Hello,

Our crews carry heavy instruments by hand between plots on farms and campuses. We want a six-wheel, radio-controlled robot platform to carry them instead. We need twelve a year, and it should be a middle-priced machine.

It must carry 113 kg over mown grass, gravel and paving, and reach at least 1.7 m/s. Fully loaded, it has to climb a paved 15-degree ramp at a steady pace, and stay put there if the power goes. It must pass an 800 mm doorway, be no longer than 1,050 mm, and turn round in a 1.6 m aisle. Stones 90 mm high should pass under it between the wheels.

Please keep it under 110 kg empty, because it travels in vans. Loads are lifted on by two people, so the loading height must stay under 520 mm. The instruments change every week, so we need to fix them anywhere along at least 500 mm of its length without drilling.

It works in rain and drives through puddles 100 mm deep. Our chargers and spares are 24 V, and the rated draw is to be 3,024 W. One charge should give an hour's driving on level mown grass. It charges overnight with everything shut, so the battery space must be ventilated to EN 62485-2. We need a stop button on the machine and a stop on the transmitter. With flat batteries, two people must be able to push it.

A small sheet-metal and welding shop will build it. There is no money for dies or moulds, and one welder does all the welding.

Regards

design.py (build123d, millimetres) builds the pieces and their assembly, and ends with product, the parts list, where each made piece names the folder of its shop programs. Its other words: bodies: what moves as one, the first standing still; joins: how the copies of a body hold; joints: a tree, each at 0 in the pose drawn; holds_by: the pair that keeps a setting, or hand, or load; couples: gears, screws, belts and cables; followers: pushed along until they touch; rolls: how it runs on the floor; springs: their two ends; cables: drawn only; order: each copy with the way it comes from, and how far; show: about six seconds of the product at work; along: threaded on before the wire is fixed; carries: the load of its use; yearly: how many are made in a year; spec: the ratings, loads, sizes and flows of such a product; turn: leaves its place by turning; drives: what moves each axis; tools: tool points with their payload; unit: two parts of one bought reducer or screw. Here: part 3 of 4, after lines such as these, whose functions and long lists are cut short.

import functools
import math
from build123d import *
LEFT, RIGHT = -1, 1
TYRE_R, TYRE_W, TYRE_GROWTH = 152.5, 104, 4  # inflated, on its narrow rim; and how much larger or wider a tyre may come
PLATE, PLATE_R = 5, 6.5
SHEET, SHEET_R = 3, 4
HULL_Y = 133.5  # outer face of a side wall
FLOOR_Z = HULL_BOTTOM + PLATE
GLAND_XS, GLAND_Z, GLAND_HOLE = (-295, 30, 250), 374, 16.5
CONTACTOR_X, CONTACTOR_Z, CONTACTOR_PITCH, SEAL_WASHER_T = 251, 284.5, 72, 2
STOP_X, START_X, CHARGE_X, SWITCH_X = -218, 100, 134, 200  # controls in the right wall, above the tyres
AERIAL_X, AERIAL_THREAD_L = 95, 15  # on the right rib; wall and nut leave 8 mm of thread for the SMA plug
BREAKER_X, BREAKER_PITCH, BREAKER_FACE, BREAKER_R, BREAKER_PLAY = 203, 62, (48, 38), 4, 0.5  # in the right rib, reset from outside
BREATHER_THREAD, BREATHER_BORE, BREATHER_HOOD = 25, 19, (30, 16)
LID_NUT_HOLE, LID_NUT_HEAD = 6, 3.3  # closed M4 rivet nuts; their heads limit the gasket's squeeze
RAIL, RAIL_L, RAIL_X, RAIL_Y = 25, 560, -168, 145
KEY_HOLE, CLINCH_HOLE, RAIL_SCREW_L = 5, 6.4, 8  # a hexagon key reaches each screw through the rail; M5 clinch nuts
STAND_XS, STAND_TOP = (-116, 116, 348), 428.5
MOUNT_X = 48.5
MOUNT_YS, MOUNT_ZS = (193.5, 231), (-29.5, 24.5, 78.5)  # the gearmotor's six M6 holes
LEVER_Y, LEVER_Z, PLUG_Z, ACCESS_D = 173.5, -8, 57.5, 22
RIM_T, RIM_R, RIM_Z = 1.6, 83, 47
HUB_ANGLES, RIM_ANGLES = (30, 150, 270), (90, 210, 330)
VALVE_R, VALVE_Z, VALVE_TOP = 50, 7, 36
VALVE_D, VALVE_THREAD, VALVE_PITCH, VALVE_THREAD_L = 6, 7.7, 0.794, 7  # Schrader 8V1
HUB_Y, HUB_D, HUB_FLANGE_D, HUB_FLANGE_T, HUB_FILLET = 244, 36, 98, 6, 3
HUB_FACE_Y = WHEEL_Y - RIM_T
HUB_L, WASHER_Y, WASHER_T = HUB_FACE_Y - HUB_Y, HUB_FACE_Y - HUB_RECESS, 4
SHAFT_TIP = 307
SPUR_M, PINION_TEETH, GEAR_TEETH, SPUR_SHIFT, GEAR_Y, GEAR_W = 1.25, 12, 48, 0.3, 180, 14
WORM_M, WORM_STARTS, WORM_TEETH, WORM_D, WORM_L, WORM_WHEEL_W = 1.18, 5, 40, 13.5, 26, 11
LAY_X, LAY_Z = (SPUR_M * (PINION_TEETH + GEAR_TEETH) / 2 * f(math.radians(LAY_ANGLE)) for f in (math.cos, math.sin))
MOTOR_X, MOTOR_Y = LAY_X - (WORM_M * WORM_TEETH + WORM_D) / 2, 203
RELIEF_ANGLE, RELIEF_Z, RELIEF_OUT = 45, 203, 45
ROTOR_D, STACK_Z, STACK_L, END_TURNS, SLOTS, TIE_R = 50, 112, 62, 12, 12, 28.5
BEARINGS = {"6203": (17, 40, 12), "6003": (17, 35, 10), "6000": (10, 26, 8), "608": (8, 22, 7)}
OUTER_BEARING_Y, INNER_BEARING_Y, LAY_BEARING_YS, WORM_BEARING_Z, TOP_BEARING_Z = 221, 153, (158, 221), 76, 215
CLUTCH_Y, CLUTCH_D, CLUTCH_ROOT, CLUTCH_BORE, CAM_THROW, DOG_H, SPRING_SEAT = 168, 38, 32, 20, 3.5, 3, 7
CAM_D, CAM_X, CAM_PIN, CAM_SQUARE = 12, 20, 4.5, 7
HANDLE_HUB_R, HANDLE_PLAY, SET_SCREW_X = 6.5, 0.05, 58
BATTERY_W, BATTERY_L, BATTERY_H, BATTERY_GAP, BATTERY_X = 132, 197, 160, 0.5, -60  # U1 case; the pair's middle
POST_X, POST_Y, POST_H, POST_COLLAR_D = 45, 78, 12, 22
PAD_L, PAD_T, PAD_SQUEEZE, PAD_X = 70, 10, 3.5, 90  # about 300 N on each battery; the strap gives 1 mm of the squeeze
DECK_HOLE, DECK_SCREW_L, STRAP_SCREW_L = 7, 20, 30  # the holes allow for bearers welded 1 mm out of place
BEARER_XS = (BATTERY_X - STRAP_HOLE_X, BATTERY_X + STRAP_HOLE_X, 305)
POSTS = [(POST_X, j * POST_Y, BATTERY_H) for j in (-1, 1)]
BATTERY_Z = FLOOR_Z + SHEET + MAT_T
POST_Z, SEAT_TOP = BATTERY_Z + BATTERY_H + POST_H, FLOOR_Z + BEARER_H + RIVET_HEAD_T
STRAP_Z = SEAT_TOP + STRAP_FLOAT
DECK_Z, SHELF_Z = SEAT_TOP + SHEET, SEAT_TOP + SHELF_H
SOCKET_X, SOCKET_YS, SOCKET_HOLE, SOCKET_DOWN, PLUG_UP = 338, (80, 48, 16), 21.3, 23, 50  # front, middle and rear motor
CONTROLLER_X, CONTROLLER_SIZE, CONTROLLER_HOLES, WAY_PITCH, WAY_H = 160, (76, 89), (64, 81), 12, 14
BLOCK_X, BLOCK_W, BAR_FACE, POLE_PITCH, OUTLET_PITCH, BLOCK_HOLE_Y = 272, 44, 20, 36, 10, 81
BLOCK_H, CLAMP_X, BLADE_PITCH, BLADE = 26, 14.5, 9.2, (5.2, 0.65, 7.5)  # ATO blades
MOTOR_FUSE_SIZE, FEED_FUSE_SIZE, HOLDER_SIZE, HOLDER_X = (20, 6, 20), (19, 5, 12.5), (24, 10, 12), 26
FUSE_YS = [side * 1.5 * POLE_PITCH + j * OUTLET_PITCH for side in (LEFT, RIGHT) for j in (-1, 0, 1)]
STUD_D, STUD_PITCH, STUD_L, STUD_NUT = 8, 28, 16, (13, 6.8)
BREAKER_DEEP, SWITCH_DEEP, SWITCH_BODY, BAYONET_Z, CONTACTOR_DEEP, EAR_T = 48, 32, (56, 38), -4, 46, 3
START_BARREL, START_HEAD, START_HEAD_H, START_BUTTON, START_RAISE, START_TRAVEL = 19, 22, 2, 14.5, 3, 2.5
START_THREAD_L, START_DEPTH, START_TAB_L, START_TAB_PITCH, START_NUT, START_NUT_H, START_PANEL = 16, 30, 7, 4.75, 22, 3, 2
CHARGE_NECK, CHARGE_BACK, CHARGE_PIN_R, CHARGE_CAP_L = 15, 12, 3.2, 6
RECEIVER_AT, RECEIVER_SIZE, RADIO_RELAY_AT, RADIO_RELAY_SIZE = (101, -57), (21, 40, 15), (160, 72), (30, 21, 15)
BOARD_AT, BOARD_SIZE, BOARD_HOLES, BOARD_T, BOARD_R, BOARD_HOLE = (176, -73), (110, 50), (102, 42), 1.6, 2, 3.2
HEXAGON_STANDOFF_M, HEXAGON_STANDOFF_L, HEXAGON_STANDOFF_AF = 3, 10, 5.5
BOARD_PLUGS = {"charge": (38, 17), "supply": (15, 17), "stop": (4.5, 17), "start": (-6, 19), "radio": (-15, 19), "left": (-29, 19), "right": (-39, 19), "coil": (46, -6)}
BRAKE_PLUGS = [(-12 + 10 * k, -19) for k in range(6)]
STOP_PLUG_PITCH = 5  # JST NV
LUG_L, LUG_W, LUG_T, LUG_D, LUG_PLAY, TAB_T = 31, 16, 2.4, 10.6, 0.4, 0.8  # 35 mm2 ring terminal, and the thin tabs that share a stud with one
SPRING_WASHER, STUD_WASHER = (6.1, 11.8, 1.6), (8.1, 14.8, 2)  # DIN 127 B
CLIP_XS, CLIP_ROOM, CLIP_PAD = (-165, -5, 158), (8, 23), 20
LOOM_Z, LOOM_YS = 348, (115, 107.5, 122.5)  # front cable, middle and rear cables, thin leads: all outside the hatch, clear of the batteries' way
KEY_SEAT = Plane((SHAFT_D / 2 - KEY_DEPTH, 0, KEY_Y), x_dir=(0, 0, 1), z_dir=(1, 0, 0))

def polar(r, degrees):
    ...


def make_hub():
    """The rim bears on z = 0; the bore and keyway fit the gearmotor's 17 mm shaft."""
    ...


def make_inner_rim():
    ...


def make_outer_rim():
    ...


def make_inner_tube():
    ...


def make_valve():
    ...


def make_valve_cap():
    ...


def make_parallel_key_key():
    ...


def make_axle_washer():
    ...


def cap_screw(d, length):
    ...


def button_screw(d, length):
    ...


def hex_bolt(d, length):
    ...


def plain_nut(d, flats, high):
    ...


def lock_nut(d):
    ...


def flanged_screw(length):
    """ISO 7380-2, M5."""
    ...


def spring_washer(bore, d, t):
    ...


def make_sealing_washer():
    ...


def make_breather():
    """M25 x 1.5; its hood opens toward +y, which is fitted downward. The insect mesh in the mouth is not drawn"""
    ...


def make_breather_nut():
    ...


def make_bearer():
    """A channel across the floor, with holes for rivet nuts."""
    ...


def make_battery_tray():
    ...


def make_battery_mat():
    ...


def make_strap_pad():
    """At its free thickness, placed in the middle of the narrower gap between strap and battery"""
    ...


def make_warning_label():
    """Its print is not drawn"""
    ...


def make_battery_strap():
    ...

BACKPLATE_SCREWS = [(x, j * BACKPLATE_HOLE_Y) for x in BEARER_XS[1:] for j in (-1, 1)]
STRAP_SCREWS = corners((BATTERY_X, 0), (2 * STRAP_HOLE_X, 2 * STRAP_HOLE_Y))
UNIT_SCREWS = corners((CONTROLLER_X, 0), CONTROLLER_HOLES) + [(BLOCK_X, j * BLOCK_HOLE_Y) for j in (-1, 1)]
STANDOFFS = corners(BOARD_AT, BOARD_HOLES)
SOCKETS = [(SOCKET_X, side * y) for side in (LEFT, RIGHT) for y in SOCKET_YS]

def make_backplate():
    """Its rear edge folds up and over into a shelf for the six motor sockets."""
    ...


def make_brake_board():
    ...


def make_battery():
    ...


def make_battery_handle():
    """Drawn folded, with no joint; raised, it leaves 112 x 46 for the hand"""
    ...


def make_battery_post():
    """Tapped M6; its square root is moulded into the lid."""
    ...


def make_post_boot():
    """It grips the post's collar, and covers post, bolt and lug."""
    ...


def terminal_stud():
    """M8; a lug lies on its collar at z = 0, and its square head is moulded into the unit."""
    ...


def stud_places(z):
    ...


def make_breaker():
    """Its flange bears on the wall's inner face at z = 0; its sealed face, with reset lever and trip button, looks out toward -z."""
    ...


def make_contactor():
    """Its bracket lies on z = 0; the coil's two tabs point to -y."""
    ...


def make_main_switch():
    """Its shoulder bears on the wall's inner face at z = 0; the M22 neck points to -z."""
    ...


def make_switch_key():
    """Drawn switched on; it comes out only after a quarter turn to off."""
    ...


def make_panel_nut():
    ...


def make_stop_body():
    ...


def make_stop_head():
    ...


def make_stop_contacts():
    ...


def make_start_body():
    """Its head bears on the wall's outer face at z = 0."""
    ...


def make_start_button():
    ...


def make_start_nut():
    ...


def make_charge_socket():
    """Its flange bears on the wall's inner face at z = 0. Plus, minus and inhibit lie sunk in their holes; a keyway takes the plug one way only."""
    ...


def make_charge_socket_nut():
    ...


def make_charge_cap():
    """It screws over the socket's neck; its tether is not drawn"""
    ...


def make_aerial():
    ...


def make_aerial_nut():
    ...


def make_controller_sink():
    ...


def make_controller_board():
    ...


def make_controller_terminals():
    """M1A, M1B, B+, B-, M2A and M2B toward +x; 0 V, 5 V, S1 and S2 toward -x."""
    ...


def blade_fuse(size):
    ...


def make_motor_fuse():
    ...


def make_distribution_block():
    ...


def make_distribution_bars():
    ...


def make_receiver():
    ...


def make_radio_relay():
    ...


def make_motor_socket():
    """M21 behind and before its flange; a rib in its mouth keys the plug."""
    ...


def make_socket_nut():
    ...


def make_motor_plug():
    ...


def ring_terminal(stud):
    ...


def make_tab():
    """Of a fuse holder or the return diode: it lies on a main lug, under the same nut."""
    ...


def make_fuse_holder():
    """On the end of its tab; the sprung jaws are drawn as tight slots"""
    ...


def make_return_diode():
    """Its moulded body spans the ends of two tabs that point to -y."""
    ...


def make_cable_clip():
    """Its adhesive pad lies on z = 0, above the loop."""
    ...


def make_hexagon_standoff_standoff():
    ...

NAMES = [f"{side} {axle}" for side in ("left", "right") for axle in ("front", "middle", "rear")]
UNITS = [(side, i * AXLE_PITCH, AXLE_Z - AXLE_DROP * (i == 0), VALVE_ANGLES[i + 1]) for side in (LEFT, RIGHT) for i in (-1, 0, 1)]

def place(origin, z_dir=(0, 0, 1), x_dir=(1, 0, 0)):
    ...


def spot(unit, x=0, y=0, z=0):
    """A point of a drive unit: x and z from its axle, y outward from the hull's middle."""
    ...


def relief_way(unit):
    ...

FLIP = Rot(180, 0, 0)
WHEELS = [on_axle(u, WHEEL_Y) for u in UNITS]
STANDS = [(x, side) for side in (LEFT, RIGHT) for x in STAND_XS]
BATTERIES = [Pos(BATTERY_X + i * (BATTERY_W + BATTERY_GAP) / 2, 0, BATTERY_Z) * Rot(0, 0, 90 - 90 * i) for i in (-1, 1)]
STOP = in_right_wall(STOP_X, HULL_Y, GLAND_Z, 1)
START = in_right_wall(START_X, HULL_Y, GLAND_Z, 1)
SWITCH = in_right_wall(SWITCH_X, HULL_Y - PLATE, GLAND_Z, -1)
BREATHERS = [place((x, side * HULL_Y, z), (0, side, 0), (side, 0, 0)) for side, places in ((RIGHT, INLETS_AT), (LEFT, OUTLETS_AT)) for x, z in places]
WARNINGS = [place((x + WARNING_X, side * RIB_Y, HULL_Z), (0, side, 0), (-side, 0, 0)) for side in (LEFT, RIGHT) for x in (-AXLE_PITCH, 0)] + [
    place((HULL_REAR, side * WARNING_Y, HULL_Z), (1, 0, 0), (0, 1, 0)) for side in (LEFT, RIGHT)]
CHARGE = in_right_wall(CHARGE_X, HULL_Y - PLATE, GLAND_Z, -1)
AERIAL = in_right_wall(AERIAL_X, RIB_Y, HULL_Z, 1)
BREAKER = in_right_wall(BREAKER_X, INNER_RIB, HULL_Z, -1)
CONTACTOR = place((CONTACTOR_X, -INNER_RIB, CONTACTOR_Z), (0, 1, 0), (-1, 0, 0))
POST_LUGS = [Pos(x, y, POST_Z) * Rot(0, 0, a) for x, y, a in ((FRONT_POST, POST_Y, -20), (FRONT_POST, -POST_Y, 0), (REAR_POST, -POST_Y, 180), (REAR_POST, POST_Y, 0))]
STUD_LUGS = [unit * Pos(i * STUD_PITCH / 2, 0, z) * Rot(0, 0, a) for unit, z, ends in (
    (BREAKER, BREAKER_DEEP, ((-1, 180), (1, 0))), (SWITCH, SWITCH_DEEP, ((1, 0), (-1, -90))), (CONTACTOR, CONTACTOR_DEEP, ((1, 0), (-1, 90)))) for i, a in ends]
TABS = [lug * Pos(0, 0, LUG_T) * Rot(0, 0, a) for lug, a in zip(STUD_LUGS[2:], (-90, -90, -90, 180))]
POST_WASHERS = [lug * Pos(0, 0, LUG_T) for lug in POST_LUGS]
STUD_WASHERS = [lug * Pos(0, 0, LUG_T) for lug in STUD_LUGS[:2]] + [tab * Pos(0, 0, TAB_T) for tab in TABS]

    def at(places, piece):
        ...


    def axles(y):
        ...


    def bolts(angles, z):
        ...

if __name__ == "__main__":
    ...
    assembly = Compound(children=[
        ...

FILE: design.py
        *at(WHEELS, make_inner_tube()),  # Inner tube
        *at(WHEELS, make_valve()),  # Valve
        *at([w * Pos(VALVE_R, 0, VALVE_TOP) for w in WHEELS], make_valve_cap()),  # Valve cap
        *at(WHEELS, make_outer_rim()),  # Outer rim
        *at([w * FLIP for w in WHEELS], make_inner_rim()),  # Inner rim
        *at(axles(HUB_FACE_Y), make_hub()),  # Hub
        *at([b * FLIP for b in bolts(RIM_ANGLES, -RIM_T)], hex_bolt(8, 16)),  # Rim bolt
        *at([b * FLIP for b in bolts(HUB_ANGLES, -RIM_T - HUB_FLANGE_T)], cap_screw(8, 20)),  # Hub screw
        *at(bolts(RIM_ANGLES + HUB_ANGLES, RIM_T), lock_nut(8)),  # Wheel nut
        *at([a * KEY_SEAT.location for a in axles(0)], make_parallel_key_key()),  # Key
        *at(axles(WASHER_Y), make_axle_washer()),  # Axle washer
        *at(axles(WASHER_Y + WASHER_T), lock_nut(10)),  # Axle nut

        *at([Pos(x, 0, FLOOR_Z) for x in BEARER_XS], make_bearer()),  # Bearer
        Location((BATTERY_X, 0, FLOOR_Z)) * make_battery_tray(),  # Battery tray-1
        Location((BATTERY_X, 0, FLOOR_Z + SHEET)) * make_battery_mat(),  # Battery mat-1
        *at(BATTERIES, make_battery()),  # Battery
        *at([b * Pos(p) for b in BATTERIES for p in POSTS], make_battery_post()),  # Battery post
        *at(BATTERIES, make_battery_handle()),  # Battery handle
        *at([Pos(BATTERY_X + i * PAD_X, 0, BATTERY_Z + BATTERY_H - PAD_SQUEEZE / 2) for i in (-1, 1)], make_strap_pad()),  # Strap pad
        Location((BATTERY_X, 0, STRAP_Z)) * make_battery_strap(),  # Battery strap-1
        Location((0, 0, SEAT_TOP)) * make_backplate(),  # Backplate-1
        *at([Pos(x, y, DECK_Z) for x, y in BACKPLATE_SCREWS], flanged_screw(DECK_SCREW_L)),  # Deck screw
        *at([Pos(x, y, STRAP_Z + PLATE) for x, y in STRAP_SCREWS], flanged_screw(STRAP_SCREW_L)),  # Strap screw
        Location((CONTROLLER_X, 0, DECK_Z)) * make_controller_sink(),  # Controller sink-1
        Location((CONTROLLER_X, 0, DECK_Z)) * make_controller_board(),  # Controller board-1
        Location((CONTROLLER_X, 0, DECK_Z)) * make_controller_terminals(),  # Controller terminals-1
        Location((BLOCK_X, 0, DECK_Z)) * make_distribution_block(),  # Distribution block-1
        Location((BLOCK_X, 0, DECK_Z)) * make_distribution_bars(),  # Distribution bars-1
        *at([Pos(BLOCK_X, y, DECK_Z + BLOCK_H) for y in FUSE_YS], make_motor_fuse()),  # Motor fuse
        BREAKER * make_breaker(),  # Breaker-1
        *at([BREAKER * p for p in stud_places(BREAKER_DEEP)], terminal_stud()),  # Breaker stud
        *at([BREAKER * Pos(i * BREAKER_PITCH / 2, 0, -PLATE) * FLIP for i in (-1, 1)], button_screw(4, 16)),  # Breaker screw
        *at([Pos(x, y, DECK_Z + EAR_T) for x, y in UNIT_SCREWS], button_screw(4, 12)),  # Unit screw
        *at([Pos(x, y, SEAT_TOP) * FLIP for x, y in UNIT_SCREWS] + [BREAKER * Pos(i * BREAKER_PITCH / 2, 0, EAR_T) for i in (-1, 1)], lock_nut(4)),  # Unit nut
        Location((*RECEIVER_AT, DECK_Z)) * make_receiver(),  # Receiver-1
        Location((*RADIO_RELAY_AT, DECK_Z)) * make_radio_relay(),  # Radio relay-1
        Location((*BOARD_AT, DECK_Z + HEXAGON_STANDOFF_L)) * make_brake_board(),  # Brake board-1
        *at([Pos(x, y, DECK_Z) for x, y in STANDOFFS], make_hexagon_standoff_standoff()),  # Standoff
        *at([Pos(x, y, SEAT_TOP) * FLIP for x, y in STANDOFFS] + [Pos(x, y, DECK_Z + HEXAGON_STANDOFF_L + BOARD_T) for x, y in STANDOFFS], button_screw(3, 6)),  # Board screw
        *at([Pos(x, y, SHELF_Z) for x, y in SOCKETS], make_motor_socket()),  # Motor socket
        *at([Pos(x, y, SHELF_Z - SHEET) * FLIP for x, y in SOCKETS], make_socket_nut()),  # Socket nut
        *at([Pos(x, y, SHELF_Z) for x, y in SOCKETS], make_motor_plug()),  # Motor plug
        CONTACTOR * make_contactor(),  # Contactor-1
        *at([CONTACTOR * p for p in stud_places(CONTACTOR_DEEP)], terminal_stud()),  # Contactor stud
        *at([CONTACTOR * Pos(i * CONTACTOR_PITCH / 2, 0, EAR_T) for i in (-1, 1)], cap_screw(6, 20)),  # Contactor screw
        *at([CONTACTOR * Pos(i * CONTACTOR_PITCH / 2, 0, -PLATE) * FLIP for i in (-1, 1)], make_sealing_washer()),  # Sealing washer
        *at([CONTACTOR * Pos(i * CONTACTOR_PITCH / 2, 0, -PLATE - SEAL_WASHER_T) * FLIP for i in (-1, 1)], lock_nut(6)),  # Contactor nut

        SWITCH * make_main_switch(),  # Main switch-1
        *at([SWITCH * p for p in stud_places(SWITCH_DEEP)], terminal_stud()),  # Main switch stud
        SWITCH * Pos(0, 0, -PLATE) * FLIP * make_panel_nut(),  # Main switch nut-1
        SWITCH * make_switch_key(),  # Main switch key-1
        STOP * make_stop_body(),  # Stop button body-1
        STOP * make_stop_head(),  # Stop button head-1
        STOP * Pos(0, 0, -PLATE) * FLIP * make_panel_nut(),  # Stop button nut-1
        STOP * make_stop_contacts(),  # Stop button contacts-1
        START * make_start_body(),  # Start button body-1
        START * make_start_button(),  # Start button head-1
        START * Pos(0, 0, START_PANEL - PLATE) * make_start_nut(),  # Start button nut-1
        CHARGE * make_charge_socket(),  # Charging socket-1
        CHARGE * Pos(0, 0, -PLATE) * FLIP * make_charge_socket_nut(),  # Charging socket nut-1
        CHARGE * Pos(0, 0, -CHARGE_NECK) * make_charge_cap(),  # Charging socket cap-1
        *at(BREATHERS, make_breather()),  # Breather
        *at([b * Pos(0, 0, -PLATE) * FLIP for b in BREATHERS], make_breather_nut()),  # Breather nut
        *at(WARNINGS, make_warning_label()),  # Warning label
        AERIAL * make_aerial(),  # Aerial-1
        AERIAL * Pos(0, 0, -PLATE) * FLIP * make_aerial_nut(),  # Aerial nut-1
        *at(POST_LUGS, ring_terminal(6)),  # Post lug
        *at(POST_WASHERS, spring_washer(*SPRING_WASHER)),  # Spring washer
        *at([w * Pos(0, 0, SPRING_WASHER[2]) for w in POST_WASHERS], hex_bolt(6, 12)),  # Post bolt
        *at([lug * Pos(0, 0, -POST_H) for lug in POST_LUGS], make_post_boot()),  # Post boot
        *at(STUD_LUGS, ring_terminal(STUD_D)),  # Cable lug
        *at(TABS[:2], make_tab()),  # Feed lug
        *at(TABS[:2], make_fuse_holder()),  # Fuse holder
        *at([tab * Pos(HOLDER_X, 0, HOLDER_SIZE[2]) for tab in TABS[:2]], blade_fuse(FEED_FUSE_SIZE)),  # Feed fuse
        *at(TABS[2:], make_tab()),  # Diode tab
        CONTACTOR * Pos(0, 0, CONTACTOR_DEEP + LUG_T) * make_return_diode(),  # Return diode-1
        *at(STUD_WASHERS, spring_washer(*STUD_WASHER)),  # Stud washer
        *at([w * Pos(0, 0, STUD_WASHER[2]) for w in STUD_WASHERS], plain_nut(STUD_D, *STUD_NUT)),  # Stud nut
        *at([place((x, side * (HULL_Y - PLATE), LOOM_Z), (0, -side, 0), (side, 0, 0)) for side in (LEFT, RIGHT) for x in CLIP_XS], make_cable_clip()),  # Cable clip
    ])


# ---------------------------------------------------------------- wiring

def lead(d, finish, *route, tight=0):
    """A cable along the corners of route, rounded to more than three diameters; the first tight corners to two."""
    points = [Vector(p) for p in route]
    ways = [(b - a).normalized() for a, b in zip(points, points[1:])]
    through = [(points[0], ways[0])]
    for k, (corner, a, b) in enumerate(zip(points[1:], ways, ways[1:])):
        radius, half = (2 if k < tight else 3.2) * d, math.radians(a.get_angle(b)) / 2
        back = radius * math.tan(half)
        crest = [(corner + (b - a).normalized() * radius * (1 / math.cos(half) - 1), (a + b).normalized())] if half > 0.25 else []
        for p, way in [(corner - a * back, a), *crest, (corner + b * back, b)]:
            if (p - through[-1][0]).dot(way) > 1:
                through.append((p, way))
    if (points[-1] - through[-1][0]).length < 1:
        through.pop()
    return {"d": d, "finish": finish, "through": [["hull", list(p), list(way)] for p, way in through + [(points[-1], ways[-1])]]}


def off(lug, run=0):
    """A point on the line of a ring terminal's barrel, run beyond its mouth."""
    return (lug * Pos(LUG_L + run, 0, LUG_D / 2)).position


def off_holder(tab, run=0):
    """A point run beside the outlet of a fuse holder."""
    way = 1 if tab is TABS[1] else -1
    return (tab * Pos(HOLDER_X + 8, way * (HOLDER_SIZE[1] / 2 + run), HOLDER_SIZE[2] / 2)).position


def onto_board(plug, z, shift=0):
    x, y = BOARD_AT[0] + plug[0] + shift, BOARD_AT[1] + plug[1]
    return (x, y, z), (x, y, DECK_Z + HEXAGON_STANDOFF_L + BOARD_T)


def rising(x, y, top, z):
    """Straight up from a unit's top to the height z."""
    return (x, y, top), (x, y, z)


def motor_cable(k):
    """From the brush end, in a loop to the gland, and along the wall to its plug."""
    unit, axle = UNITS[k], k % 3
    side, gland, socket = unit[0], GLAND_XS[axle], SOCKETS[k]
    start, (out, turns, y) = spot(unit, MOTOR_X, MOTOR_Y, RELIEF_Z), LOOPS[axle]
    loop = [start + relief_way(unit) * (RELIEF_OUT + out), *[spot(unit, *turn) for turn in turns], (gland, side * y, GLAND_Z)]
    outer, inner, z = side * LOOM_YS[0], side * LOOM_YS[1], LOOM_Z if axle < 2 else GLAND_Z
    run = ([(gland + 35, inner, z), (gland + 80, outer, z), (LOOM_END_X + 4, outer, z)], [(gland + 35, inner, z), (LOOM_END_X, inner, z)], [(LOOM_END_X + 9, inner, z)])[axle]
    return lead(MOTOR_CABLE_D, BLACK, start + relief_way(unit) * (RELIEF_OUT - 6), *loop, (gland, inner, GLAND_Z), *run, (*socket, z), (*socket, SHELF_Z + PLUG_UP), tight=len(loop))


def motor_core(k, pole):
    """From a socket to the A (0) or B (1) bar of its side."""
    x, y = SOCKETS[k]
    side, x = UNITS[k][0], x + 4 - 8 * pole
    outlet = side * ((1.5 - pole) * POLE_PITCH + (1 - k % 3) * OUTLET_PITCH)
    return lead(3.5, (RED, BLACK)[pole], (x, y, SHELF_Z - SOCKET_DOWN), (x, y, WAY_Z - 7 + 19 * pole), (BLOCK_X + 33, outlet, WAY_Z), (BLOCK_X + BAR_FACE, outlet, WAY_Z))


def brake_pair(k):
    (x, y), plug, z = SOCKETS[k], BRAKE_PLUGS[-1 - k], DECK_Z + 22 + 3 * k
    return lead(3, "white plastic", (x, y - 4, SHELF_Z - SOCKET_DOWN), (x, y - 4, z - 1), (x - 22, y - 8, z), (BLOCK_X + 30, BOARD_AT[1] + plug[1], z), *onto_board(plug, z))


def stop_lead(pin):
    """One of the stop button's two leads: under the front motor's cable, and then behind it in the clips."""
    x, y, apart = STOP_X - 14 * pin, LOOM_YS[2], 2 * pin
    under = LOOM_Z - 12 + apart
    return lead(2.4, RED, (x, STOP_Y, GLAND_Z - 5), (x, STOP_Y, under), (x, y, under), (STOP_X + 26, y, under), (STOP_X + 40, y, LOOM_Z + apart),
                (142 + apart, y, LOOM_Z + apart), (142 + apart, y, 266 + apart), *onto_board(BOARD_PLUGS["stop"], 266 + apart, pin * STOP_PLUG_PITCH / 2))


def sense_lead(side, pole):
    """From the screw of a motor output to the brake board."""
    z = {LEFT: 246, RIGHT: 254}[side] + 2 * pole
    return lead(1.6, "blue plastic", *rising(SCREW_X, side * (2.5 - pole) * WAY_PITCH, SCREW_Z, z), *onto_board(BOARD_PLUGS["left" if side == LEFT else "right"], z, 1.25 - 2.5 * pole))


# The loops outside the hull, front to rear: run from the strain relief, corners from the axle, and the last corner before the gland.
LOOPS = [(10, [(38, 165, 173), (67, 164, 200)], 190), (20, [(47, 182, 188), (57, 199, 225)], 169), (20, [(20, 156, 233), (-20, 158, 240), (0, 154, 187), (-54, 166, 187)], 172)]
RED, BLACK, MOTOR_CABLE_D, MAIN_D, CHANNEL_D = "red rubber", "black rubber", 7, 11, 8
WAY_X, WAY_Z, DROP_X, LUG_Z, LOOM_END_X = CONTROLLER_X + CONTROLLER_SIZE[0] / 2, DECK_Z + WAY_H, 235, POST_Z + LUG_D / 2, 296
SCREW_X, SCREW_Z, SIGNAL_X, LANE_X = WAY_X - 7, DECK_Z + EAR_T + 19, WAY_X - CONTROLLER_SIZE[0] + 7, 117
RECEIVER_TOP, RELAY_TOP, STOP_Y = DECK_Z + RECEIVER_SIZE[2], DECK_Z + RADIO_RELAY_SIZE[2], HULL_Y - 41

# Supply rails
#   24 V main: two 12 V 35 Ah batteries in series > 135 A thermal breaker > main switch > contactor (both 250 A) > controller B+; B- returns to the batteries.
#     Six motors take 126 A at rated torque, 146 A in a loaded pivot turn and 240 A at peak. 35 mm2 bears 138 A steadily; cable and breaker bear the rest for seconds.
#     The return diode leads braking current past the open contactor, back to the batteries. The hull is connected to neither pole.
#   24 V control: main switch's output stud > 7.5 A fuse at the stud > 1.5 mm2 > brake board J1 > stop button > relay K1 > contactor coil (0.4 A) and brakes (6 x 0.5 A); back to B-.
#   24 V charge, 4 A: charging socket > 1.5 mm2 > 7.5 A fuse at the main switch's battery stud, so it charges with the key out; minus returns by the board's J2.
#   5 V radio: controller's 5 V output, 1 A > receiver > radio relay.
# Loads
#   Left motors: controller channel 1, 75 A steady and 120 A for seconds > 16 mm2 > distribution bars 1 and 2 > a self-resetting 40 A breaker a motor > 4 mm2 > sockets and plugs 1 to 3 (45 A) > motor cables.
#     A motor that takes more than its share trips its own breaker, which closes again as it cools. The motors' own 7 mm cables hold 2 x 2.5 and 2 x 0.35 mm2, thin wall, 125 C.
#   Right motors: channel 2 > bars 3 and 4 > breakers > sockets and plugs 4 to 6. The controller's fan is its own.
#   Brakes: board outputs J6 to J11 > twin leads > the two small poles of each motor socket. The board has no processor: it lifts them as soon as either channel puts out
#     voltage (J13 and J14, each lead with 470 ohm at the controller's end), and sets them 0.5 s after both are back at zero. The controller's ramp, set to 2 m/s2, does the stopping.
#   Contactor coil: board output J4. The start button (J12) pulls K1 in, and K1 holds itself through the radio relay (J5), which channel 3 keeps closed.
#     The stop button (J3), the transmitter's stop switch and the charger's plug, which bridges the socket's third contact to minus, each drop K1:
#     the contactor opens, the brakes set, and nothing moves until start is pressed again with the sticks at neutral. On loss of signal the controller ramps down first.
#   Receiver: S1 and S2 go to the controller; its aerial stands outside the metal hull. There are no encoders.
#   Each job has its own kind of plug on the board: supply JST VH, stop JST NV, charger Mini-Fit Jr, contactor 3-way XH, brakes 2-way XH, start 3-way PH, radio 2-way PH, sensing KK 254.
#   The leads' plugs and ferrules are not drawn
cables = [
    *[motor_cable(k) for k in range(6)],
    *[motor_core(k, pole) for k in range(6) for pole in (0, 1)],
    *[brake_pair(k) for k in range(6)],
    *[lead(CHANNEL_D, (RED, BLACK)[pole], (WAY_X, side * (2.5 - pole) * WAY_PITCH, WAY_Z), (WAY_X + 18, side * (2.5 - pole) * WAY_PITCH, WAY_Z),
           (BLOCK_X - BLOCK_W / 2 - 8, side * (1.5 - pole) * POLE_PITCH, WAY_Z), (BLOCK_X - BAR_FACE, side * (1.5 - pole) * POLE_PITCH, WAY_Z)) for side in (LEFT, RIGHT) for pole in (0, 1)],
    lead(MAIN_D, BLACK, off(POST_LUGS[0]), off(POST_LUGS[0], 51), (170, 50, LUG_Z), (DROP_X, WAY_PITCH / 2, LUG_Z), (DROP_X, WAY_PITCH / 2, WAY_Z), (WAY_X, WAY_PITCH / 2, WAY_Z)),
    lead(MAIN_D, RED, off(POST_LUGS[1]), off(POST_LUGS[2])),
    lead(MAIN_D, RED, off(POST_LUGS[3]), off(POST_LUGS[3], 38), off(STUD_LUGS[0], 38), off(STUD_LUGS[0])),
    lead(MAIN_D, RED, off(STUD_LUGS[1]), off(STUD_LUGS[1], 37), off(STUD_LUGS[2], 40), off(STUD_LUGS[2])),
    lead(MAIN_D, RED, off(STUD_LUGS[3]), off(STUD_LUGS[3], 43), off(STUD_LUGS[4], 42), off(STUD_LUGS[4])),
    lead(MAIN_D, RED, off(STUD_LUGS[5]), off(STUD_LUGS[5], 37), (DROP_X, -WAY_PITCH / 2, off(STUD_LUGS[5], 37).Z), (DROP_X, -WAY_PITCH / 2, WAY_Z), (WAY_X, -WAY_PITCH / 2, WAY_Z)),
    lead(3, RED, off_holder(TABS[1]), off_holder(TABS[1], 35), (152, 55, 277), *onto_board(BOARD_PLUGS["supply"], 277, -2)),
    lead(3, BLACK, *rising(SCREW_X, WAY_PITCH / 2, SCREW_Z, 258), *onto_board(BOARD_PLUGS["supply"], 258, 2)),
    lead(4, BLACK, (CONTACTOR * Pos(0, -32, CONTACTOR_DEEP - 8)).position, (CONTACTOR * Pos(0, -48, CONTACTOR_DEEP - 8)).position, *rising(BOARD_AT[0] + BOARD_PLUGS["coil"][0], -108, 236, 264), *onto_board(BOARD_PLUGS["coil"], 264)),
    stop_lead(1), stop_lead(-1),
    lead(4, BLACK, (START * Pos(0, 0, -START_DEPTH - START_TAB_L)).position, (START_X, 64, GLAND_Z), (START_X, 64, 275), *onto_board(BOARD_PLUGS["start"], 275)),
    lead(3, RED, off_holder(TABS[0]), off_holder(TABS[0], 11), (198, 62, 340), *[(CHARGE * Pos(CHARGE_PIN_R, 0, z)).position for z in (66, CHARGE_BACK)]),
    lead(4, BLACK, *[(CHARGE * Pos(-CHARGE_PIN_R / 2, CHARGE_PIN_R / 2, z)).position for z in (CHARGE_BACK, 28)], (CHARGE_X - CHARGE_PIN_R / 2, 100.5, 272), *onto_board(BOARD_PLUGS["charge"], 272)),
    *[sense_lead(side, pole) for side in (LEFT, RIGHT) for pole in (0, 1)],
    lead(3, "orange plastic", *rising(RECEIVER_AT[0], RECEIVER_AT[1] + 16, RECEIVER_TOP, 238), (SIGNAL_X, RECEIVER_AT[1] + 16, 238), *rising(SIGNAL_X, 0, SCREW_Z - 3, 238)[::-1]),
    lead(3, "orange plastic", *rising(RECEIVER_AT[0] - 6, RECEIVER_AT[1] + 10, RECEIVER_TOP, 244), (LANE_X, RECEIVER_AT[1] + 10, 244), (LANE_X, RADIO_RELAY_AT[1], 244),
         *rising(RADIO_RELAY_AT[0] - 10, RADIO_RELAY_AT[1], RELAY_TOP, 244)[::-1]),
    lead(3, "white plastic", *rising(RADIO_RELAY_AT[0] + 10, RADIO_RELAY_AT[1], RELAY_TOP, 260), *onto_board(BOARD_PLUGS["radio"], 260)),
    lead(2, "grey plastic", *[(AERIAL * Pos(0, 0, -AERIAL_THREAD_L - run)).position for run in (0, 18)], (LANE_X, 100, 250), (LANE_X, RECEIVER_AT[1] - 12, 250),
         *rising(RECEIVER_AT[0], RECEIVER_AT[1] - 12, RECEIVER_TOP, 250)[::-1]),
]


# ---------------------------------------------------------------- the product

def some(name, first, last=None):
    return [f"{name}-{n}" for n in range(first, (last or first) + 1)]


def own(k, *names, each=1):
    """The copies of these pieces that belong to unit k."""
    return [copy for name in names for copy in some(name, k * each + 1, k * each + each)]


def made(folder, material="aluminium 5052-H32", finish="aluminium"):
    return {"folder": folder, "material": material, "finish": finish}


def bought(name, material, finish, grams, *threads, **more):
    return {"bought": name, "material": material, "finish": finish, "grams": grams, **({"threads": list(threads)} if threads else {}), **more}


def thread(male, d, pitch, z0, z1, x=0, y=0):
    return {"male": male, "d": d, "pitch": pitch, "from": [x, y, z0], "to": [x, y, z1]}


def mount_threads(side):
    return [{"male": False, "d": 6, "pitch": 1, "from": [MOUNT_X, side * y, z], "to": [MOUNT_X - 14, side * y, z]} for y in MOUNT_YS for z in MOUNT_ZS]


def put(copies, way, travel):
    return {"put": copies, "from": list(way), "travel": travel}


def through_hatch(copies, y, x=0):
    """Off the wall by y, along the hull by x, and up through the hatch."""
    return {"put": copies, "path": [[0, y, 0], *[[x, 0, 0]] * bool(x), [0, 0, 170]]}


GEARMOTOR = "wheelchair gearmotor 24 V 320 W 120 rpm, left and right hand, with 32:1 worm and spur gearbox, freewheel clutch and 24 V 2 N m brake"
HANDLE = "freewheel handle for wheelchair gearmotor, 7 mm square"
# The tyre is ordered by its inflated size, since full-size makes of this trade size (330 x 127) don't fit. The largest allowed leaves 8.6 mm
# between neighbouring treads and 4 mm to the gearbox's flange. It is never flattened
TYRE = (f"pneumatic turf tyre {2 * TYRE_R:g} x {TYRE_W} inflated ({2 * TYRE_R + TYRE_GROWTH:g} x {TYRE_W + TYRE_GROWTH} at most), "
        "low-section make of trade size 13 x 5.00-6, with inner tube and bent valve, 135 kg")
# Glands, breathers, breaker, main switch, buttons, charging socket and aerial come with thin panel seals, which are not drawn
GLAND = "cable gland M16 x 1.5, long thread, cable 4.5 to 10 mm, nylon, IP68"
BATTERY = "sealed lead-acid battery 12 V 35 Ah, U1 case 156 to 164 high, M6 terminals, folding carry handle"
CONTROLLER = "dual brushed motor controller 24 V 2 x 75 A, 120 A peak, with current limit, ramps, overvoltage cut-off, neutral check at power-up, fan and 5 V output"
BLOCK = "distribution block 4 poles 125 A, one inlet and three outlets a pole, two poles with ATO fuse sockets"
SOCKET = "keyed circular panel socket M21, 2 poles 45 A and 2 poles 5 A"
BREATHER_NAME = "hooded enclosure vent M25 x 1.5, 19 mm bore, with insect mesh and nut"
BREAKER_NAME = "thermal circuit breaker 48 V 135 A, sealed panel mount, manual reset, M8 studs"
CONTACTOR_NAME = "DC contactor 250 A, 24 V 10 W coil, M8 studs"
MAIN_SWITCH = "battery isolator switch 48 V 250 A, M22 neck, M8 studs, IP65, with key"
STOP_BUTTON = "emergency stop button 22 mm, 40 mm head, twist release, 1 NC, 10 A, IP65"
START_BUTTON_NAME = "panel push button 19 mm, momentary, raised, 5 A"
CHARGE_SOCKET = "keyed charging socket GX16, 3 female contacts 7 A, long M16 neck for panels to 6 mm, with screw cap"
PUCK_AERIAL = f"2.4 GHz puck aerial 30 x 8, sealed, with SMA bulkhead {AERIAL_THREAD_L} mm long"
FUSE_HOLDER = "stud-mount ATO fuse holder 32 V 30 A, M8 tab"
RETURN_DIODE = "moulded power diode 100 V 60 A, with two M8 tabs"
FILLER = "TIG filler rod ER5356, as deposited"
STEEL, CASTING, PLASTIC = ("steel", "bright steel"), ("aluminium A380", "cast aluminium"), ("PA6", "black plastic")
HANDED = ("gear housing", "gear cover", "gearbox screws", "brush end")
MOTOR_STILL = ("Gearbox plug", "Shaft seal", "Worm seal", "Motor tube", "Field magnets", "Tie bolts", "Brushes", "Brush springs", "Brush caps", "Strain relief", "Brake", "Top cover", "Cover screws")
PAYLOAD = 113


def hand(k, name):
    return f"{'Left' if k < 3 else 'Right'} {name}-{k % 3 + 1}"


def rings(k, ring):
    """Bearing rings of the output shaft, the pinion shaft and the rotor."""
    return [[f"Bearing {size} {ring}-{k + 1 + more}" for size, more in pair] for pair in ((("6203", 0), ("6003", 0)), (("608", 0), ("608", 6)), (("6003", 6), ("6000", 0)))]


def output(k):
    return own(k, "Output shaft", "Seal sleeve", "Output gear", "Clutch spring") + rings(k, "inner")[0]


def layshaft(k):
    return own(k, "Pinion shaft", "Worm wheel") + rings(k, "inner")[1]


def rotor(k):
    return own(k, "Worm shaft", "Armature", "Winding", "Commutator", "Brake disc") + rings(k, "inner")[2]


def wheel_steps(k):
    out, back, nuts = (0, UNITS[k][0], 0), (0, -UNITS[k][0], 0), own(k, "Wheel nut", each=6)
    return [{"put": own(k, "Tyre", "Inner tube", "Valve", "Valve cap")}, put(own(k, "Inner rim"), back, 70), put(own(k, "Outer rim"), out, 70),
            put(own(k, "Rim bolt", each=3), back, 60), put(nuts[:3], out, 60), put(own(k, "Hub"), back, 60), put(own(k, "Hub screw", each=3), back, 60), put(nuts[3:], out, 60)]


def drive_steps(k):
    side = UNITS[k][0]
    gearmotor = [hand(k, name) for name in HANDED] + own(k, *MOTOR_STILL, "Dog clutch", "Clutch cam") + sum(rings(k, "outer"), []) + output(k) + layshaft(k) + rotor(k)
    c, s = polar(1, UNITS[k][3])
    return [{"put": gearmotor, "path": [[-20, 0, 0], [0, side * 130, 0]]}, put(own(k, "Gearbox bolt", each=6), (1, 0, 0), 25),
            put(own(k, "Freewheel handle", "Handle grip"), (1, 0, 0), 20), put(own(k, "Handle screw"), (0, side, 0), 8), put(own(k, "Key"), (c, 0, s), 20)]


def fit_wheel(k):
    out = (0, UNITS[k][0], 0)
    return [{"group": NAMES[k] + " wheel", "steps": wheel_steps(k)}, put([f"@{NAMES[k]} wheel"], out, 120), put(own(k, "Axle washer"), out, 70), put(own(k, "Axle nut"), out, 70)]


def drive_to(distance):
    return {"roll": distance, **{NAMES[k]: -math.degrees(distance / TYRE_R) for k in (0, 2, 3, 5)}}


ABOVE, BELOW, TO_LEFT, TO_RIGHT = (0, 0, 1), (0, 0, -1), (0, LEFT, 0), (0, RIGHT, 0)
BRACKETS = ["Left end bracket-1", "Left middle bracket-1", "Left end bracket-2", "Right end bracket-1", "Right middle bracket-1", "Right end bracket-2"]
GUSSETS = ["End gusset-1", "Middle gusset-1", "End gusset-2", "End gusset-3", "Middle gusset-2", "End gusset-4"]
WALLS = ["Left wall-1"] * 3 + ["Right wall-1"] * 3
BRACKET_WELDS = [copy.replace("-", " weld-") for copy in BRACKETS]

product = {
    "name": "Six-wheel heavy duty robot platform",
    "yearly": 12,
    "pieces": {
        "Floor": made("floor"), "Left wall": made("left_wall"), "Right wall": made("right_wall"), "End plate": made("end_plate"), "Roof": made("roof"), "Ledge": made("ledge"), "Lid": made("lid"),
        "Left end bracket": made("left_end_bracket"), "Right end bracket": made("right_end_bracket"),
        "Left middle bracket": made("left_middle_bracket"), "Right middle bracket": made("right_middle_bracket"),
        "End gusset": made("end_gusset"), "Middle gusset": made("middle_gusset"), "Rail stand": made("rail_stand"),
        "Bearer": made("bearer"), "Battery tray": made("battery_tray"), "Battery strap": made("battery_strap"), "Backplate": made("backplate"),
        "Rail": made("rail", "aluminium 6063-T6", "#e6e7e4 anodised aluminium"),
        "Hub": made("hub", "steel C45", "zinc steel"),
        "Lid gasket": made("lid_gasket", "foam", "black rubber"),
        "Battery mat": made("battery_mat", "rubber EPDM", "black rubber"), "Strap pad": made("strap_pad", "foam", "black rubber"),
        "Brake board": made("brake_board", "FR4", "green"),

        **{f"{name} gear housing": bought(GEARMOTOR, *CASTING, 620, *mount_threads(side)) for name, side in (("Left", LEFT), ("Right", RIGHT))},
        **{f"{name} gear cover": bought(GEARMOTOR, *CASTING, 76) for name in ("Left", "Right")},
        **{f"{name} gearbox screws": bought(GEARMOTOR, "steel", "zinc steel", 15) for name in ("Left", "Right")},
        **{f"{name} brush end": bought(GEARMOTOR, "aluminium A380", "aluminium", 150) for name in ("Left", "Right")},
        **{f"Bearing {size} {ring}": bought(GEARMOTOR, *STEEL, grams) for size, pair in (("6203", (44, 21)), ("6003", (25, 14)), ("608", (8, 4)), ("6000", (13, 6))) for ring, grams in zip(("outer", "inner"), pair)},
        "Gearbox plug": bought(GEARMOTOR, "PA6", "grey plastic", 2),
        "Shaft seal": bought(GEARMOTOR, "rubber NBR", "black rubber", 7), "Worm seal": bought(GEARMOTOR, "rubber NBR", "black rubber", 5),
        "Output shaft": bought(GEARMOTOR, *STEEL, 310, thread(True, 10, 1.5, WASHER_Y - 1, SHAFT_TIP)),
        "Seal sleeve": bought(GEARMOTOR, *STEEL, 13), "Output gear": bought(GEARMOTOR, *STEEL, 260), "Dog clutch": bought(GEARMOTOR, *STEEL, 55),
        "Clutch spring": bought(GEARMOTOR, "spring steel", "blackened steel", 5), "Clutch cam": bought(GEARMOTOR, *STEEL, 33),
        "Pinion shaft": bought(GEARMOTOR, *STEEL, 62), "Worm wheel": bought(GEARMOTOR, "phosphor bronze", "bronze", 155), "Worm shaft": bought(GEARMOTOR, *STEEL, 210),
        "Armature": bought(GEARMOTOR, "electrical steel", "grey steel", 600), "Winding": bought(GEARMOTOR, "copper", "copper", 400), "Commutator": bought(GEARMOTOR, "copper", "copper", 45),
        "Motor tube": bought(GEARMOTOR, "steel", "black paint", 620), "Field magnets": bought(GEARMOTOR, "ferrite", "dark grey", 340), "Tie bolts": bought(GEARMOTOR, "steel", "zinc steel", 29),
        "Brushes": bought(GEARMOTOR, "carbon", "dark grey", 8), "Brush springs": bought(GEARMOTOR, "phosphor bronze", "bronze", 1), "Brush caps": bought(GEARMOTOR, "bakelite", "black plastic", 7),
        "Strain relief": bought(GEARMOTOR, "rubber", "black rubber", 2),
        "Brake": bought(GEARMOTOR, "steel", "zinc steel", 480), "Brake disc": bought(GEARMOTOR, "friction lining", "dark grey", 16), "Top cover": bought(GEARMOTOR, "ABS", "#242526 plastic", 32),
        "Cover screws": bought(GEARMOTOR, "steel", "zinc steel", 1),
        "Freewheel handle": bought(HANDLE, "steel", "zinc steel", 21, {"male": False, "d": 3, "pitch": 0.5, "from": [HANDLE_HUB_R, 0, SET_SCREW_X], "to": [CAM_SQUARE / 2, 0, SET_SCREW_X]}),
        "Handle grip": bought(HANDLE, "PVC", "black plastic", 1),

        "Tyre": bought(TYRE, "rubber", "black rubber", 1900), "Inner tube": bought(TYRE, "butyl rubber", "black rubber", 250, flexible=True),
        "Valve": bought(TYRE, "brass", "brass", 9, thread(True, VALVE_THREAD, VALVE_PITCH, VALVE_TOP, VALVE_TOP - VALVE_THREAD_L, VALVE_R)),
        "Valve cap": bought(TYRE, *PLASTIC, 1, thread(False, VALVE_THREAD, VALVE_PITCH, -6, 0)),
        "Outer rim": bought("pressed steel split rim 6 inch, valve half, 6 holes on 82", "steel", "#c3c7cc paint", 490),
        "Inner rim": bought("pressed steel split rim 6 inch, hub half, 6 holes on 82", "steel", "#c3c7cc paint", 480),
        "Key": bought("parallel key DIN6885 A 5 x 5 x 25, steel C45", "steel C45", "bright steel", 4.7),
        "Axle washer": bought("heavy washer DIN7349 M10, 25 x 4", "steel", "blackened steel", 13),
        "Axle nut": {"bought": "ISO7040 M10"}, "Wheel nut": {"bought": "ISO7040 M8"}, "Rim bolt": {"bought": "ISO4017 M8x16"},
        "Hub screw": {"bought": "ISO4762 M8x20", "finish": "blackened steel"}, "Gearbox bolt": {"bought": "ISO4762 M6x16", "finish": "stainless steel"},

        **{name: bought(FILLER, "aluminium 5356", "aluminium", grams) for name, grams in (
            ("End weld", 40), ("Side weld", 23), ("Drained weld", 23), ("Stand weld", 2), *[(f"{side} {axle} bracket weld", 14) for side in ("Left", "Right") for axle in ("end", "middle")])},
        "Clinch nut": {"bought": "CLINCH M5"},
        "Rivet nut": bought("blind rivet nut M5, flat head, sheet 3-5.5, steel", "zinc steel", "zinc steel", 2.2, thread(False, 5, 0.8, -9, -14.5)),
        "Lid nut": bought(f"closed-end rivet nut M4, sealed {LID_NUT_HEAD} mm spacer head, sheet 3-5.5", "aluminium", "aluminium", 1.2, thread(False, 4, 0.7, -7.5, -15.5)),
        **{name: bought(f"flanged button head screw M5 x {length}, with thread-locking patch", "stainless steel", "stainless steel", grams, thread(True, 5, 0.8, 0, -length))
           for name, length, grams in (("Rail screw", RAIL_SCREW_L, 2.5), ("Deck screw", DECK_SCREW_L, 4), ("Strap screw", STRAP_SCREW_L, 5.7))},
        "Spring washer": bought("spring lock washer M6, DIN 127 B, 6.1 x 11.8 x 1.6", "zinc steel", "zinc steel", 0.855),
        "Stud washer": bought("spring lock washer M8, DIN 127 B, 8.1 x 14.8 x 2", "zinc steel", "zinc steel", 1.639),
        "Sealing washer": bought("sealing washer 6.1 x 12 x 2, stainless with a bonded EPDM face", "stainless steel", "stainless steel", 1),
        "Breather": bought(BREATHER_NAME, *PLASTIC, 9, thread(True, BREATHER_THREAD, 1.5, 0, -12)), "Breather nut": bought(BREATHER_NAME, *PLASTIC, 2.7, thread(False, BREATHER_THREAD, 1.5, 0, 6)),
        "Warning label": bought("self-adhesive printed label 50 x 35, PVC: lever up, no brakes, level ground only", "PVC", "#f5c400 plastic", 1.2),
        # Gearbox bolts, set screws, lid screws and board screws go in with thread locker, which is not drawn
        "Lid screw": {"bought": "ISO7380 M4x20", "finish": "stainless steel"}, "Handle screw": {"bought": "ISO4026 M3x3"},
        "Unit screw": {"bought": "ISO7380 M4x12"}, "Unit nut": {"bought": "ISO10511 M4"}, "Breaker screw": {"bought": "ISO7380 M4x16", "finish": "stainless steel"}, "Board screw": {"bought": "ISO7380 M3x6"},
        "Contactor screw": {"bought": "ISO4762 M6x20", "finish": "stainless steel"}, "Contactor nut": {"bought": "ISO7040 M6", "finish": "stainless steel"},
        "Post bolt": {"bought": "ISO4017 M6x12"}, "Stud nut": {"bought": "ISO4032 M8", "finish": "brass"},
        "Standoff": bought("hexagon standoff M3 x 10, female-female, 5.5 across flats, brass", "brass", "brass", 1.8, thread(False, 3, 0.5, 0, 5), thread(False, 3, 0.5, HEXAGON_STANDOFF_L, 5)),
        "Cable gland": bought(GLAND, *PLASTIC, 7, thread(True, 16, 1.5, 0, -12)), "Gland nut": bought(GLAND, *PLASTIC, 1.3, thread(False, 16, 1.5, 0, 5)),
        "Cable clip": bought("self-adhesive cable clip 23 x 8, nylon", *PLASTIC, 2),
        "Post lug": bought("bare ring terminal 35 mm2, M6", "copper, tinned", "tin", 10), "Cable lug": bought("bare ring terminal 35 mm2, M8", "copper, tinned", "tin", 10),
        "Post boot": bought("push-on battery terminal cover for 35 mm2 cable", "rubber EPDM", "black rubber", 6),
        "Feed lug": bought(FUSE_HOLDER, "copper, tinned", "tin", 1.4), "Fuse holder": bought(FUSE_HOLDER, *PLASTIC, 5), "Feed fuse": bought("ATO blade fuse 32 V 7.5 A", "PA6", "brown plastic", 1.5),
        "Diode tab": bought(RETURN_DIODE, "copper, tinned", "tin", 1.4), "Return diode": bought(RETURN_DIODE, "epoxy", "black plastic", 14),

        "Battery": bought(BATTERY, "ABS", "dark grey plastic", 10700), "Battery handle": bought(BATTERY, "ABS", "black plastic", 16),
        "Battery post": bought(BATTERY, "brass", "tin", 38, thread(False, 6, 1, POST_H, 2)),
        "Breaker": bought(BREAKER_NAME, "bakelite", "black plastic", 150), "Contactor": bought(CONTACTOR_NAME, "bakelite", "black plastic", 380),
        **{f"{unit} stud": bought(name, "copper", "copper", 18, thread(True, STUD_D, 1.25, 0, STUD_L)) for unit, name in (("Breaker", BREAKER_NAME), ("Contactor", CONTACTOR_NAME), ("Main switch", MAIN_SWITCH))},
        "Main switch": bought(MAIN_SWITCH, *PLASTIC, 110, thread(True, 22, 1.5, 0, -14)),
        "Main switch nut": bought(MAIN_SWITCH, *PLASTIC, 3, thread(False, 22, 1.5, 0, 6)), "Main switch key": bought(MAIN_SWITCH, "PA6", "red plastic", 10),
        "Stop button body": bought(STOP_BUTTON, *PLASTIC, 14, thread(True, 22, 1.5, -13, -0.5)), "Stop button head": bought(STOP_BUTTON, "PA6", "red plastic", 14),
        "Stop button nut": bought(STOP_BUTTON, "PA6", "grey plastic", 4, thread(False, 22, 1.5, 0, 6)), "Stop button contacts": bought(STOP_BUTTON, "PA6", "grey plastic", 17),
        "Start button body": bought(START_BUTTON_NAME, "stainless steel 304", "stainless steel", 21.6, thread(True, START_BARREL, 1, 0, -START_THREAD_L)),
        "Start button head": bought(START_BUTTON_NAME, "stainless steel 304", "stainless steel", 3.6),
        "Start button nut": bought(START_BUTTON_NAME, "nickel brass", "nickel", 4.2, thread(False, START_BARREL, 1, -START_PANEL, -START_PANEL - START_NUT_H)),
        "Charging socket": bought(CHARGE_SOCKET, "zinc", "nickel", 12, thread(True, 16, 1, 0, -CHARGE_NECK)), "Charging socket nut": bought(CHARGE_SOCKET, "brass", "nickel", 1.4, thread(False, 16, 1, 0, 2.5)),
        "Charging socket cap": bought(CHARGE_SOCKET, *PLASTIC, 1.5, thread(False, 16, 1, 0, CHARGE_CAP_L)),
        "Aerial": bought(PUCK_AERIAL, *PLASTIC, 8, thread(True, 6.35, 0.706, 0, -AERIAL_THREAD_L)), "Aerial nut": bought(PUCK_AERIAL, "brass", "brass", 0.4, thread(False, 6.35, 0.706, 0, 2)),
        "Controller sink": bought(CONTROLLER, "aluminium", "grey aluminium", 170), "Controller board": bought(CONTROLLER, "FR4", "green", 35),
        "Controller terminals": bought(CONTROLLER, "PA6", "#a9c98a plastic", 45),
        "Distribution block": bought(BLOCK, *PLASTIC, 110), "Distribution bars": bought(BLOCK, "brass", "brass", 460),
        "Motor fuse": bought("self-resetting circuit breaker 28 V 40 A, ATO blades", "PA6", "orange plastic", 5),
        "Receiver": bought("radio receiver 2.4 GHz, 6 channels, 5 V, with failsafe", "ABS", "black plastic", 8),
        "Radio relay": bought("radio-control relay switch 5 V, 1 NO contact 30 V 2 A, opens 1.5 s after its signal is lost", "ABS", "black plastic", 12),
        "Motor socket": bought(SOCKET, *PLASTIC, 12, thread(True, 21, 1, 0, -13), thread(True, 21, 1, 3, 13)), "Socket nut": bought(SOCKET, *PLASTIC, 2, thread(False, 21, 1, 0, 5)),
        "Motor plug": bought("keyed circular cable plug M21, 2 poles 45 A and 2 poles 5 A, snap-in crimp contacts", "PA6", "blue plastic", 24, thread(False, 21, 1, 4, 13)),
    },
    "bodies": {
        "hull": ["Floor-1"],
        # The output gear is listed with its wheel, as when the clutch is in; with the lever up it stands still and the wheel runs free
        **{f"{name} wheel": output(k) + own(k, "Tyre", "Inner tube", "Valve", "Valve cap", "Outer rim", "Inner rim", "Hub", "Key", "Axle washer", "Axle nut")
           + own(k, "Rim bolt", "Hub screw", each=3) + own(k, "Wheel nut", each=6) for k, name in enumerate(NAMES)},
        **{f"{name} layshaft": layshaft(k) for k, name in enumerate(NAMES)},
        **{f"{name} rotor": rotor(k) for k, name in enumerate(NAMES)},
        **{f"{name} lever": own(k, "Clutch cam", "Freewheel handle", "Handle grip", "Handle screw") for k, name in enumerate(NAMES)},
        **{f"{name} clutch": own(k, "Dog clutch") for k, name in enumerate(NAMES)},
        "stop head": ["Stop button head-1"], "start head": ["Start button head-1"], "switch key": ["Main switch key-1"],
    },
    "joins": [
        # AC TIG with 5356 filler: outside corner welds round the hull, fillets elsewhere; brackets and stands on a jig; gussets from outside only
        *[[wall, other, "weld"] for wall in WALLS[::3] for other in ("Floor-1", "Roof-1", "Ledge-1")],
        *[[end, other, "weld"] for end in some("End plate", 1, 2) for other in ("Floor-1", "Roof-1", *WALLS[::3])],
        ["Ledge-1", "Roof-1", "weld"], ["Ledge-1", "End plate-2", "weld"],
        *[[copy, "Floor-1", "weld"] for copy in GUSSETS + some("Bearer", 1, 3) + ["Battery tray-1"]],
        *[[a, b, "weld"] for pairs in (zip(BRACKETS, WALLS), zip(GUSSETS, BRACKETS), zip(some("Rail stand", 1, 6), WALLS)) for a, b in pairs],
        ["Side weld-1", "Roof-1", "weld"], ["Drained weld-1", "Roof-1", "weld"], *[[weld, "Floor-1", "weld"] for weld in some("Side weld", 2, 3)],
        *[[a, b, "weld"] for pairs in (zip(some("End weld", 1, 2), some("End plate", 1, 2)), zip(BRACKET_WELDS, BRACKETS),
                                       zip(some("Stand weld", 1, 12), sorted(2 * some("Rail stand", 1, 6)))) for a, b in pairs],
        # A setting tool bulges each rivet nut behind its plate; the bulge is not drawn
        *[[nut, "Ledge-1", "crimp"] for nut in some("Lid nut", 1, 6)],
        *[[nut, f"Bearer-{n}", "crimp"] for nut, n in zip(some("Rivet nut", 1, 8), (2, 2, 3, 3, 1, 1, 2, 2))],
        *[[f"Clinch nut-{n}", f"Rail stand-{n}", "press"] for n in range(1, 7)],  # the sheet flows into a groove in the nut's shank
        *[[f"Motor fuse-{n}", "Distribution bars-1", "press"] for n in range(1, 7)],  # pushed by hand into sprung jaws, which are drawn as tight slots
        *[[f"Feed fuse-{n}", f"Fuse holder-{n}", "press"] for n in (1, 2)],
        *[[f"Post boot-{n}", f"Battery post-{n}", "press"] for n in range(1, 5)],  # the rubber is stretched over the collar by hand
        *[[f"Valve-{n}", f"Inner tube-{n}", "glue"] for n in range(1, 7)],  # vulcanised in by the tube's maker
        *[[f"Cable clip-{n}", wall, "glue"] for n, wall in enumerate(WALLS, 1)], *[[unit, "Backplate-1", "glue"] for unit in ("Receiver-1", "Radio relay-1")],  # adhesive foam tape, not drawn
        *[[f"Warning label-{n}", plate, "glue"] for n, plate in enumerate(WALLS[1:5] + ["End plate-2"] * 2, 1)],
        ["Lid gasket-1", "Ledge-1", "glue"], ["Battery mat-1", "Battery tray-1", "glue"], *[[pad, "Battery strap-1", "glue"] for pad in some("Strap pad", 1, 2)],
    ],

    "joints": [
        *[{"name": name, "type": "hinge", "on": "hull", "moves": f"{name} wheel", "at": spot(u, y=OUTER_BEARING_Y), "axis": [0, 1, 0]} for name, u in zip(NAMES, UNITS)],
        *[{"name": f"{name} layshaft", "type": "hinge", "on": "hull", "moves": f"{name} layshaft", "at": spot(u, LAY_X, MOTOR_Y, LAY_Z), "axis": [0, 1, 0]} for name, u in zip(NAMES, UNITS)],
        *[{"name": f"{name} rotor", "type": "hinge", "on": "hull", "moves": f"{name} rotor", "at": spot(u, MOTOR_X, MOTOR_Y, STACK_Z), "axis": [0, 0, 1]} for name, u in zip(NAMES, UNITS)],
        # The gearmotor holds its own lever: by the clutch spring when engaged, and with the cam's pin on dead centre when free
        *[{"name": f"{name} lever", "type": "hinge", "on": "hull", "moves": f"{name} lever", "at": spot(u, MOUNT_X, LEVER_Y, LEVER_Z), "axis": [u[0], 0, 0], "range": [0, 90],
           "holds_by": [f"Clutch cam-{k + 1}", hand(k, "gear housing")]} for k, (name, u) in enumerate(zip(NAMES, UNITS))],
        *[{"name": f"{name} clutch", "type": "slide", "on": f"{name} wheel", "moves": f"{name} clutch", "at": spot(u, y=LEVER_Y), "axis": [0, -u[0], 0], "range": [0, CAM_THROW]} for name, u in zip(NAMES, UNITS)],
        {"name": "stop button", "type": "slide", "on": "hull", "moves": "stop head", "at": STOP.position, "axis": [0, -1, 0], "range": [0, 5], "holds_by": ["Stop button head-1", "Stop button body-1"]},
        {"name": "start button", "type": "slide", "on": "hull", "moves": "start head", "at": START.position, "axis": [0, -1, 0], "range": [0, START_TRAVEL]},
        {"name": "main switch", "type": "hinge", "on": "hull", "moves": "switch key", "at": SWITCH.position, "axis": [0, 1, 0], "range": [0, 90], "holds_by": ["Main switch key-1", "Main switch-1"]},
    ],
    "couples": [
        *[{"follows": f"{name} layshaft", "drive": name, "ratio": -GEAR_TEETH / PINION_TEETH, "between": own(k, "Pinion shaft", "Output gear"), "unit": True} for k, name in enumerate(NAMES)],
        *[{"follows": f"{name} rotor", "drive": f"{name} layshaft", "ratio": -WORM_TEETH / WORM_STARTS, "between": own(k, "Worm shaft", "Worm wheel"), "unit": True} for k, name in enumerate(NAMES)],
    ],
    "followers": [{"joint": f"{name} clutch", "between": own(k, "Dog clutch", "Clutch cam"), "toward": -1} for k, name in enumerate(NAMES)],
    "springs": [{"copy": f"Clutch spring-{k + 1}", "from": [f"{name} wheel", spot(u, y=INNER_BEARING_Y + BEARINGS["6003"][2])], "to": [f"{name} clutch", spot(u, y=CLUTCH_Y + SPRING_SEAT)]}
                for k, (name, u) in enumerate(zip(NAMES, UNITS))],
    # 320 W at 120 rpm is 25 N m, at about 21 A; the peak takes the 40 A a motor that the controller passes for seconds.
    # Loaded to 210 kg on a ramp, the upper end wheels lift and four drive. With 2% rolling drag each needs 22 N m on 15 degrees and 24.5 on 17, within the steady rating;
    # and, for a short climb only, 28 on 20 degrees, or 36 while gaining 1 m/s2. A pivot on concrete takes about 29.
    "drives": [{"joint": name, "by": own(k, "Motor tube", "Armature"), "rated": 25, "peak": 45, "speed": 720, "brake": True} for k, name in enumerate(NAMES)],
    # All six wheels are driven; it stands on the lower middle pair and on the end pair nearer its load. Drawn level, only the middle pair touches the floor
    "rolls": {"along": [-1, 0, 0], "wheels": [[NAMES[k], f"Tyre-{k + 1}"] for k in (1, 4)]},
    "tools": [{"on": "Rail-1", "at": [STAND_XS[1], 0, STAND_TOP + RAIL], "payload_kg": PAYLOAD}],
    "carries": [{"on": some("Rail", 1, 2), "newtons": round(PAYLOAD * 9.81)}],
    "cables": cables,
    "order": [
        # The hull is welded lying on its roof, so that the torch reaches the ledge before the floor closes it
        {"put": ["Roof-1"]}, put(["Ledge-1"], BELOW, 40), put(["Left wall-1"], TO_LEFT, 40), put(["Right wall-1"], TO_RIGHT, 40),
        put(["End plate-1"], (-1, 0, 0), 40), put(["End plate-2"], (1, 0, 0), 40),
        {"group": "floor", "steps": [{"put": ["Floor-1"]}, put(["Battery tray-1"], ABOVE, 40), put(some("Bearer", 1, 3), ABOVE, 40)]}, put(["@floor"], BELOW, 50),
        # The weld metal comes from the side of the torch
        put(some("Side weld", 1, 2), TO_LEFT, 30), put(["Side weld-3", "Drained weld-1"], TO_RIGHT, 30), put(["End weld-1"], (-1, 0, 0), 20), put(["End weld-2"], (1, 0, 0), 20),
        put(BRACKETS[:3], TO_LEFT, 60), put(BRACKETS[3:], TO_RIGHT, 60), put(GUSSETS, BELOW, 60),
        *[{"put": copies, "path": [[15, 0, 0], [0, side * 130, 0]]} for copies, side in ((BRACKET_WELDS[:3], LEFT), (BRACKET_WELDS[3:], RIGHT))],
        *[step for n, (_, side) in enumerate(STANDS, 1) for step in (
            {"group": f"stand {n}", "steps": [{"put": [f"Rail stand-{n}"]}, put([f"Clinch nut-{n}"], BELOW, 70)]}, put([f"@stand {n}"], (0, side, 0), 40))],
        put(some("Stand weld", 1, 6), TO_LEFT, 40), put(some("Stand weld", 7, 12), TO_RIGHT, 40),
        put(some("Breather", 1, 3), TO_RIGHT, 30), through_hatch(some("Breather nut", 1, 3), -50),
        put(some("Breather", 4, 6), TO_LEFT, 30), through_hatch(some("Breather nut", 4, 6), 50),
        put(some("Warning label", 1, 2), TO_LEFT, 30), put(some("Warning label", 3, 4), TO_RIGHT, 30), put(some("Warning label", 5, 6), (1, 0, 0), 30),
        put(some("Lid nut", 1, 6), ABOVE, 30), put(some("Rivet nut", 1, 8), ABOVE, 220),
        {"group": "backplate", "steps": [
            {"put": ["Backplate-1"]}, put(["Controller sink-1", "Controller board-1", "Controller terminals-1"], ABOVE, 80), put(["Distribution block-1", "Distribution bars-1"], ABOVE, 80),
            put(["Receiver-1", "Radio relay-1", *some("Motor fuse", 1, 6)], ABOVE, 80), put(some("Unit screw", 1, 6), ABOVE, 50), put(some("Unit nut", 1, 6), BELOW, 20),
            put(some("Standoff", 1, 4), ABOVE, 50), put(some("Board screw", 1, 4), BELOW, 20), put(["Brake board-1"], ABOVE, 50), put(some("Board screw", 5, 8), ABOVE, 40),
            put(some("Motor socket", 1, 6), ABOVE, 40), put(some("Socket nut", 1, 6), BELOW, 25)]},
        {"put": ["@backplate"], "path": [[0, 0, 15], [-40, 0, 0], [0, 0, 220]]}, put(some("Deck screw", 1, 4), ABOVE, 220),
        through_hatch(["Contactor-1", *some("Contactor stud", 1, 2)], 80), through_hatch(some("Contactor screw", 1, 2), 80),
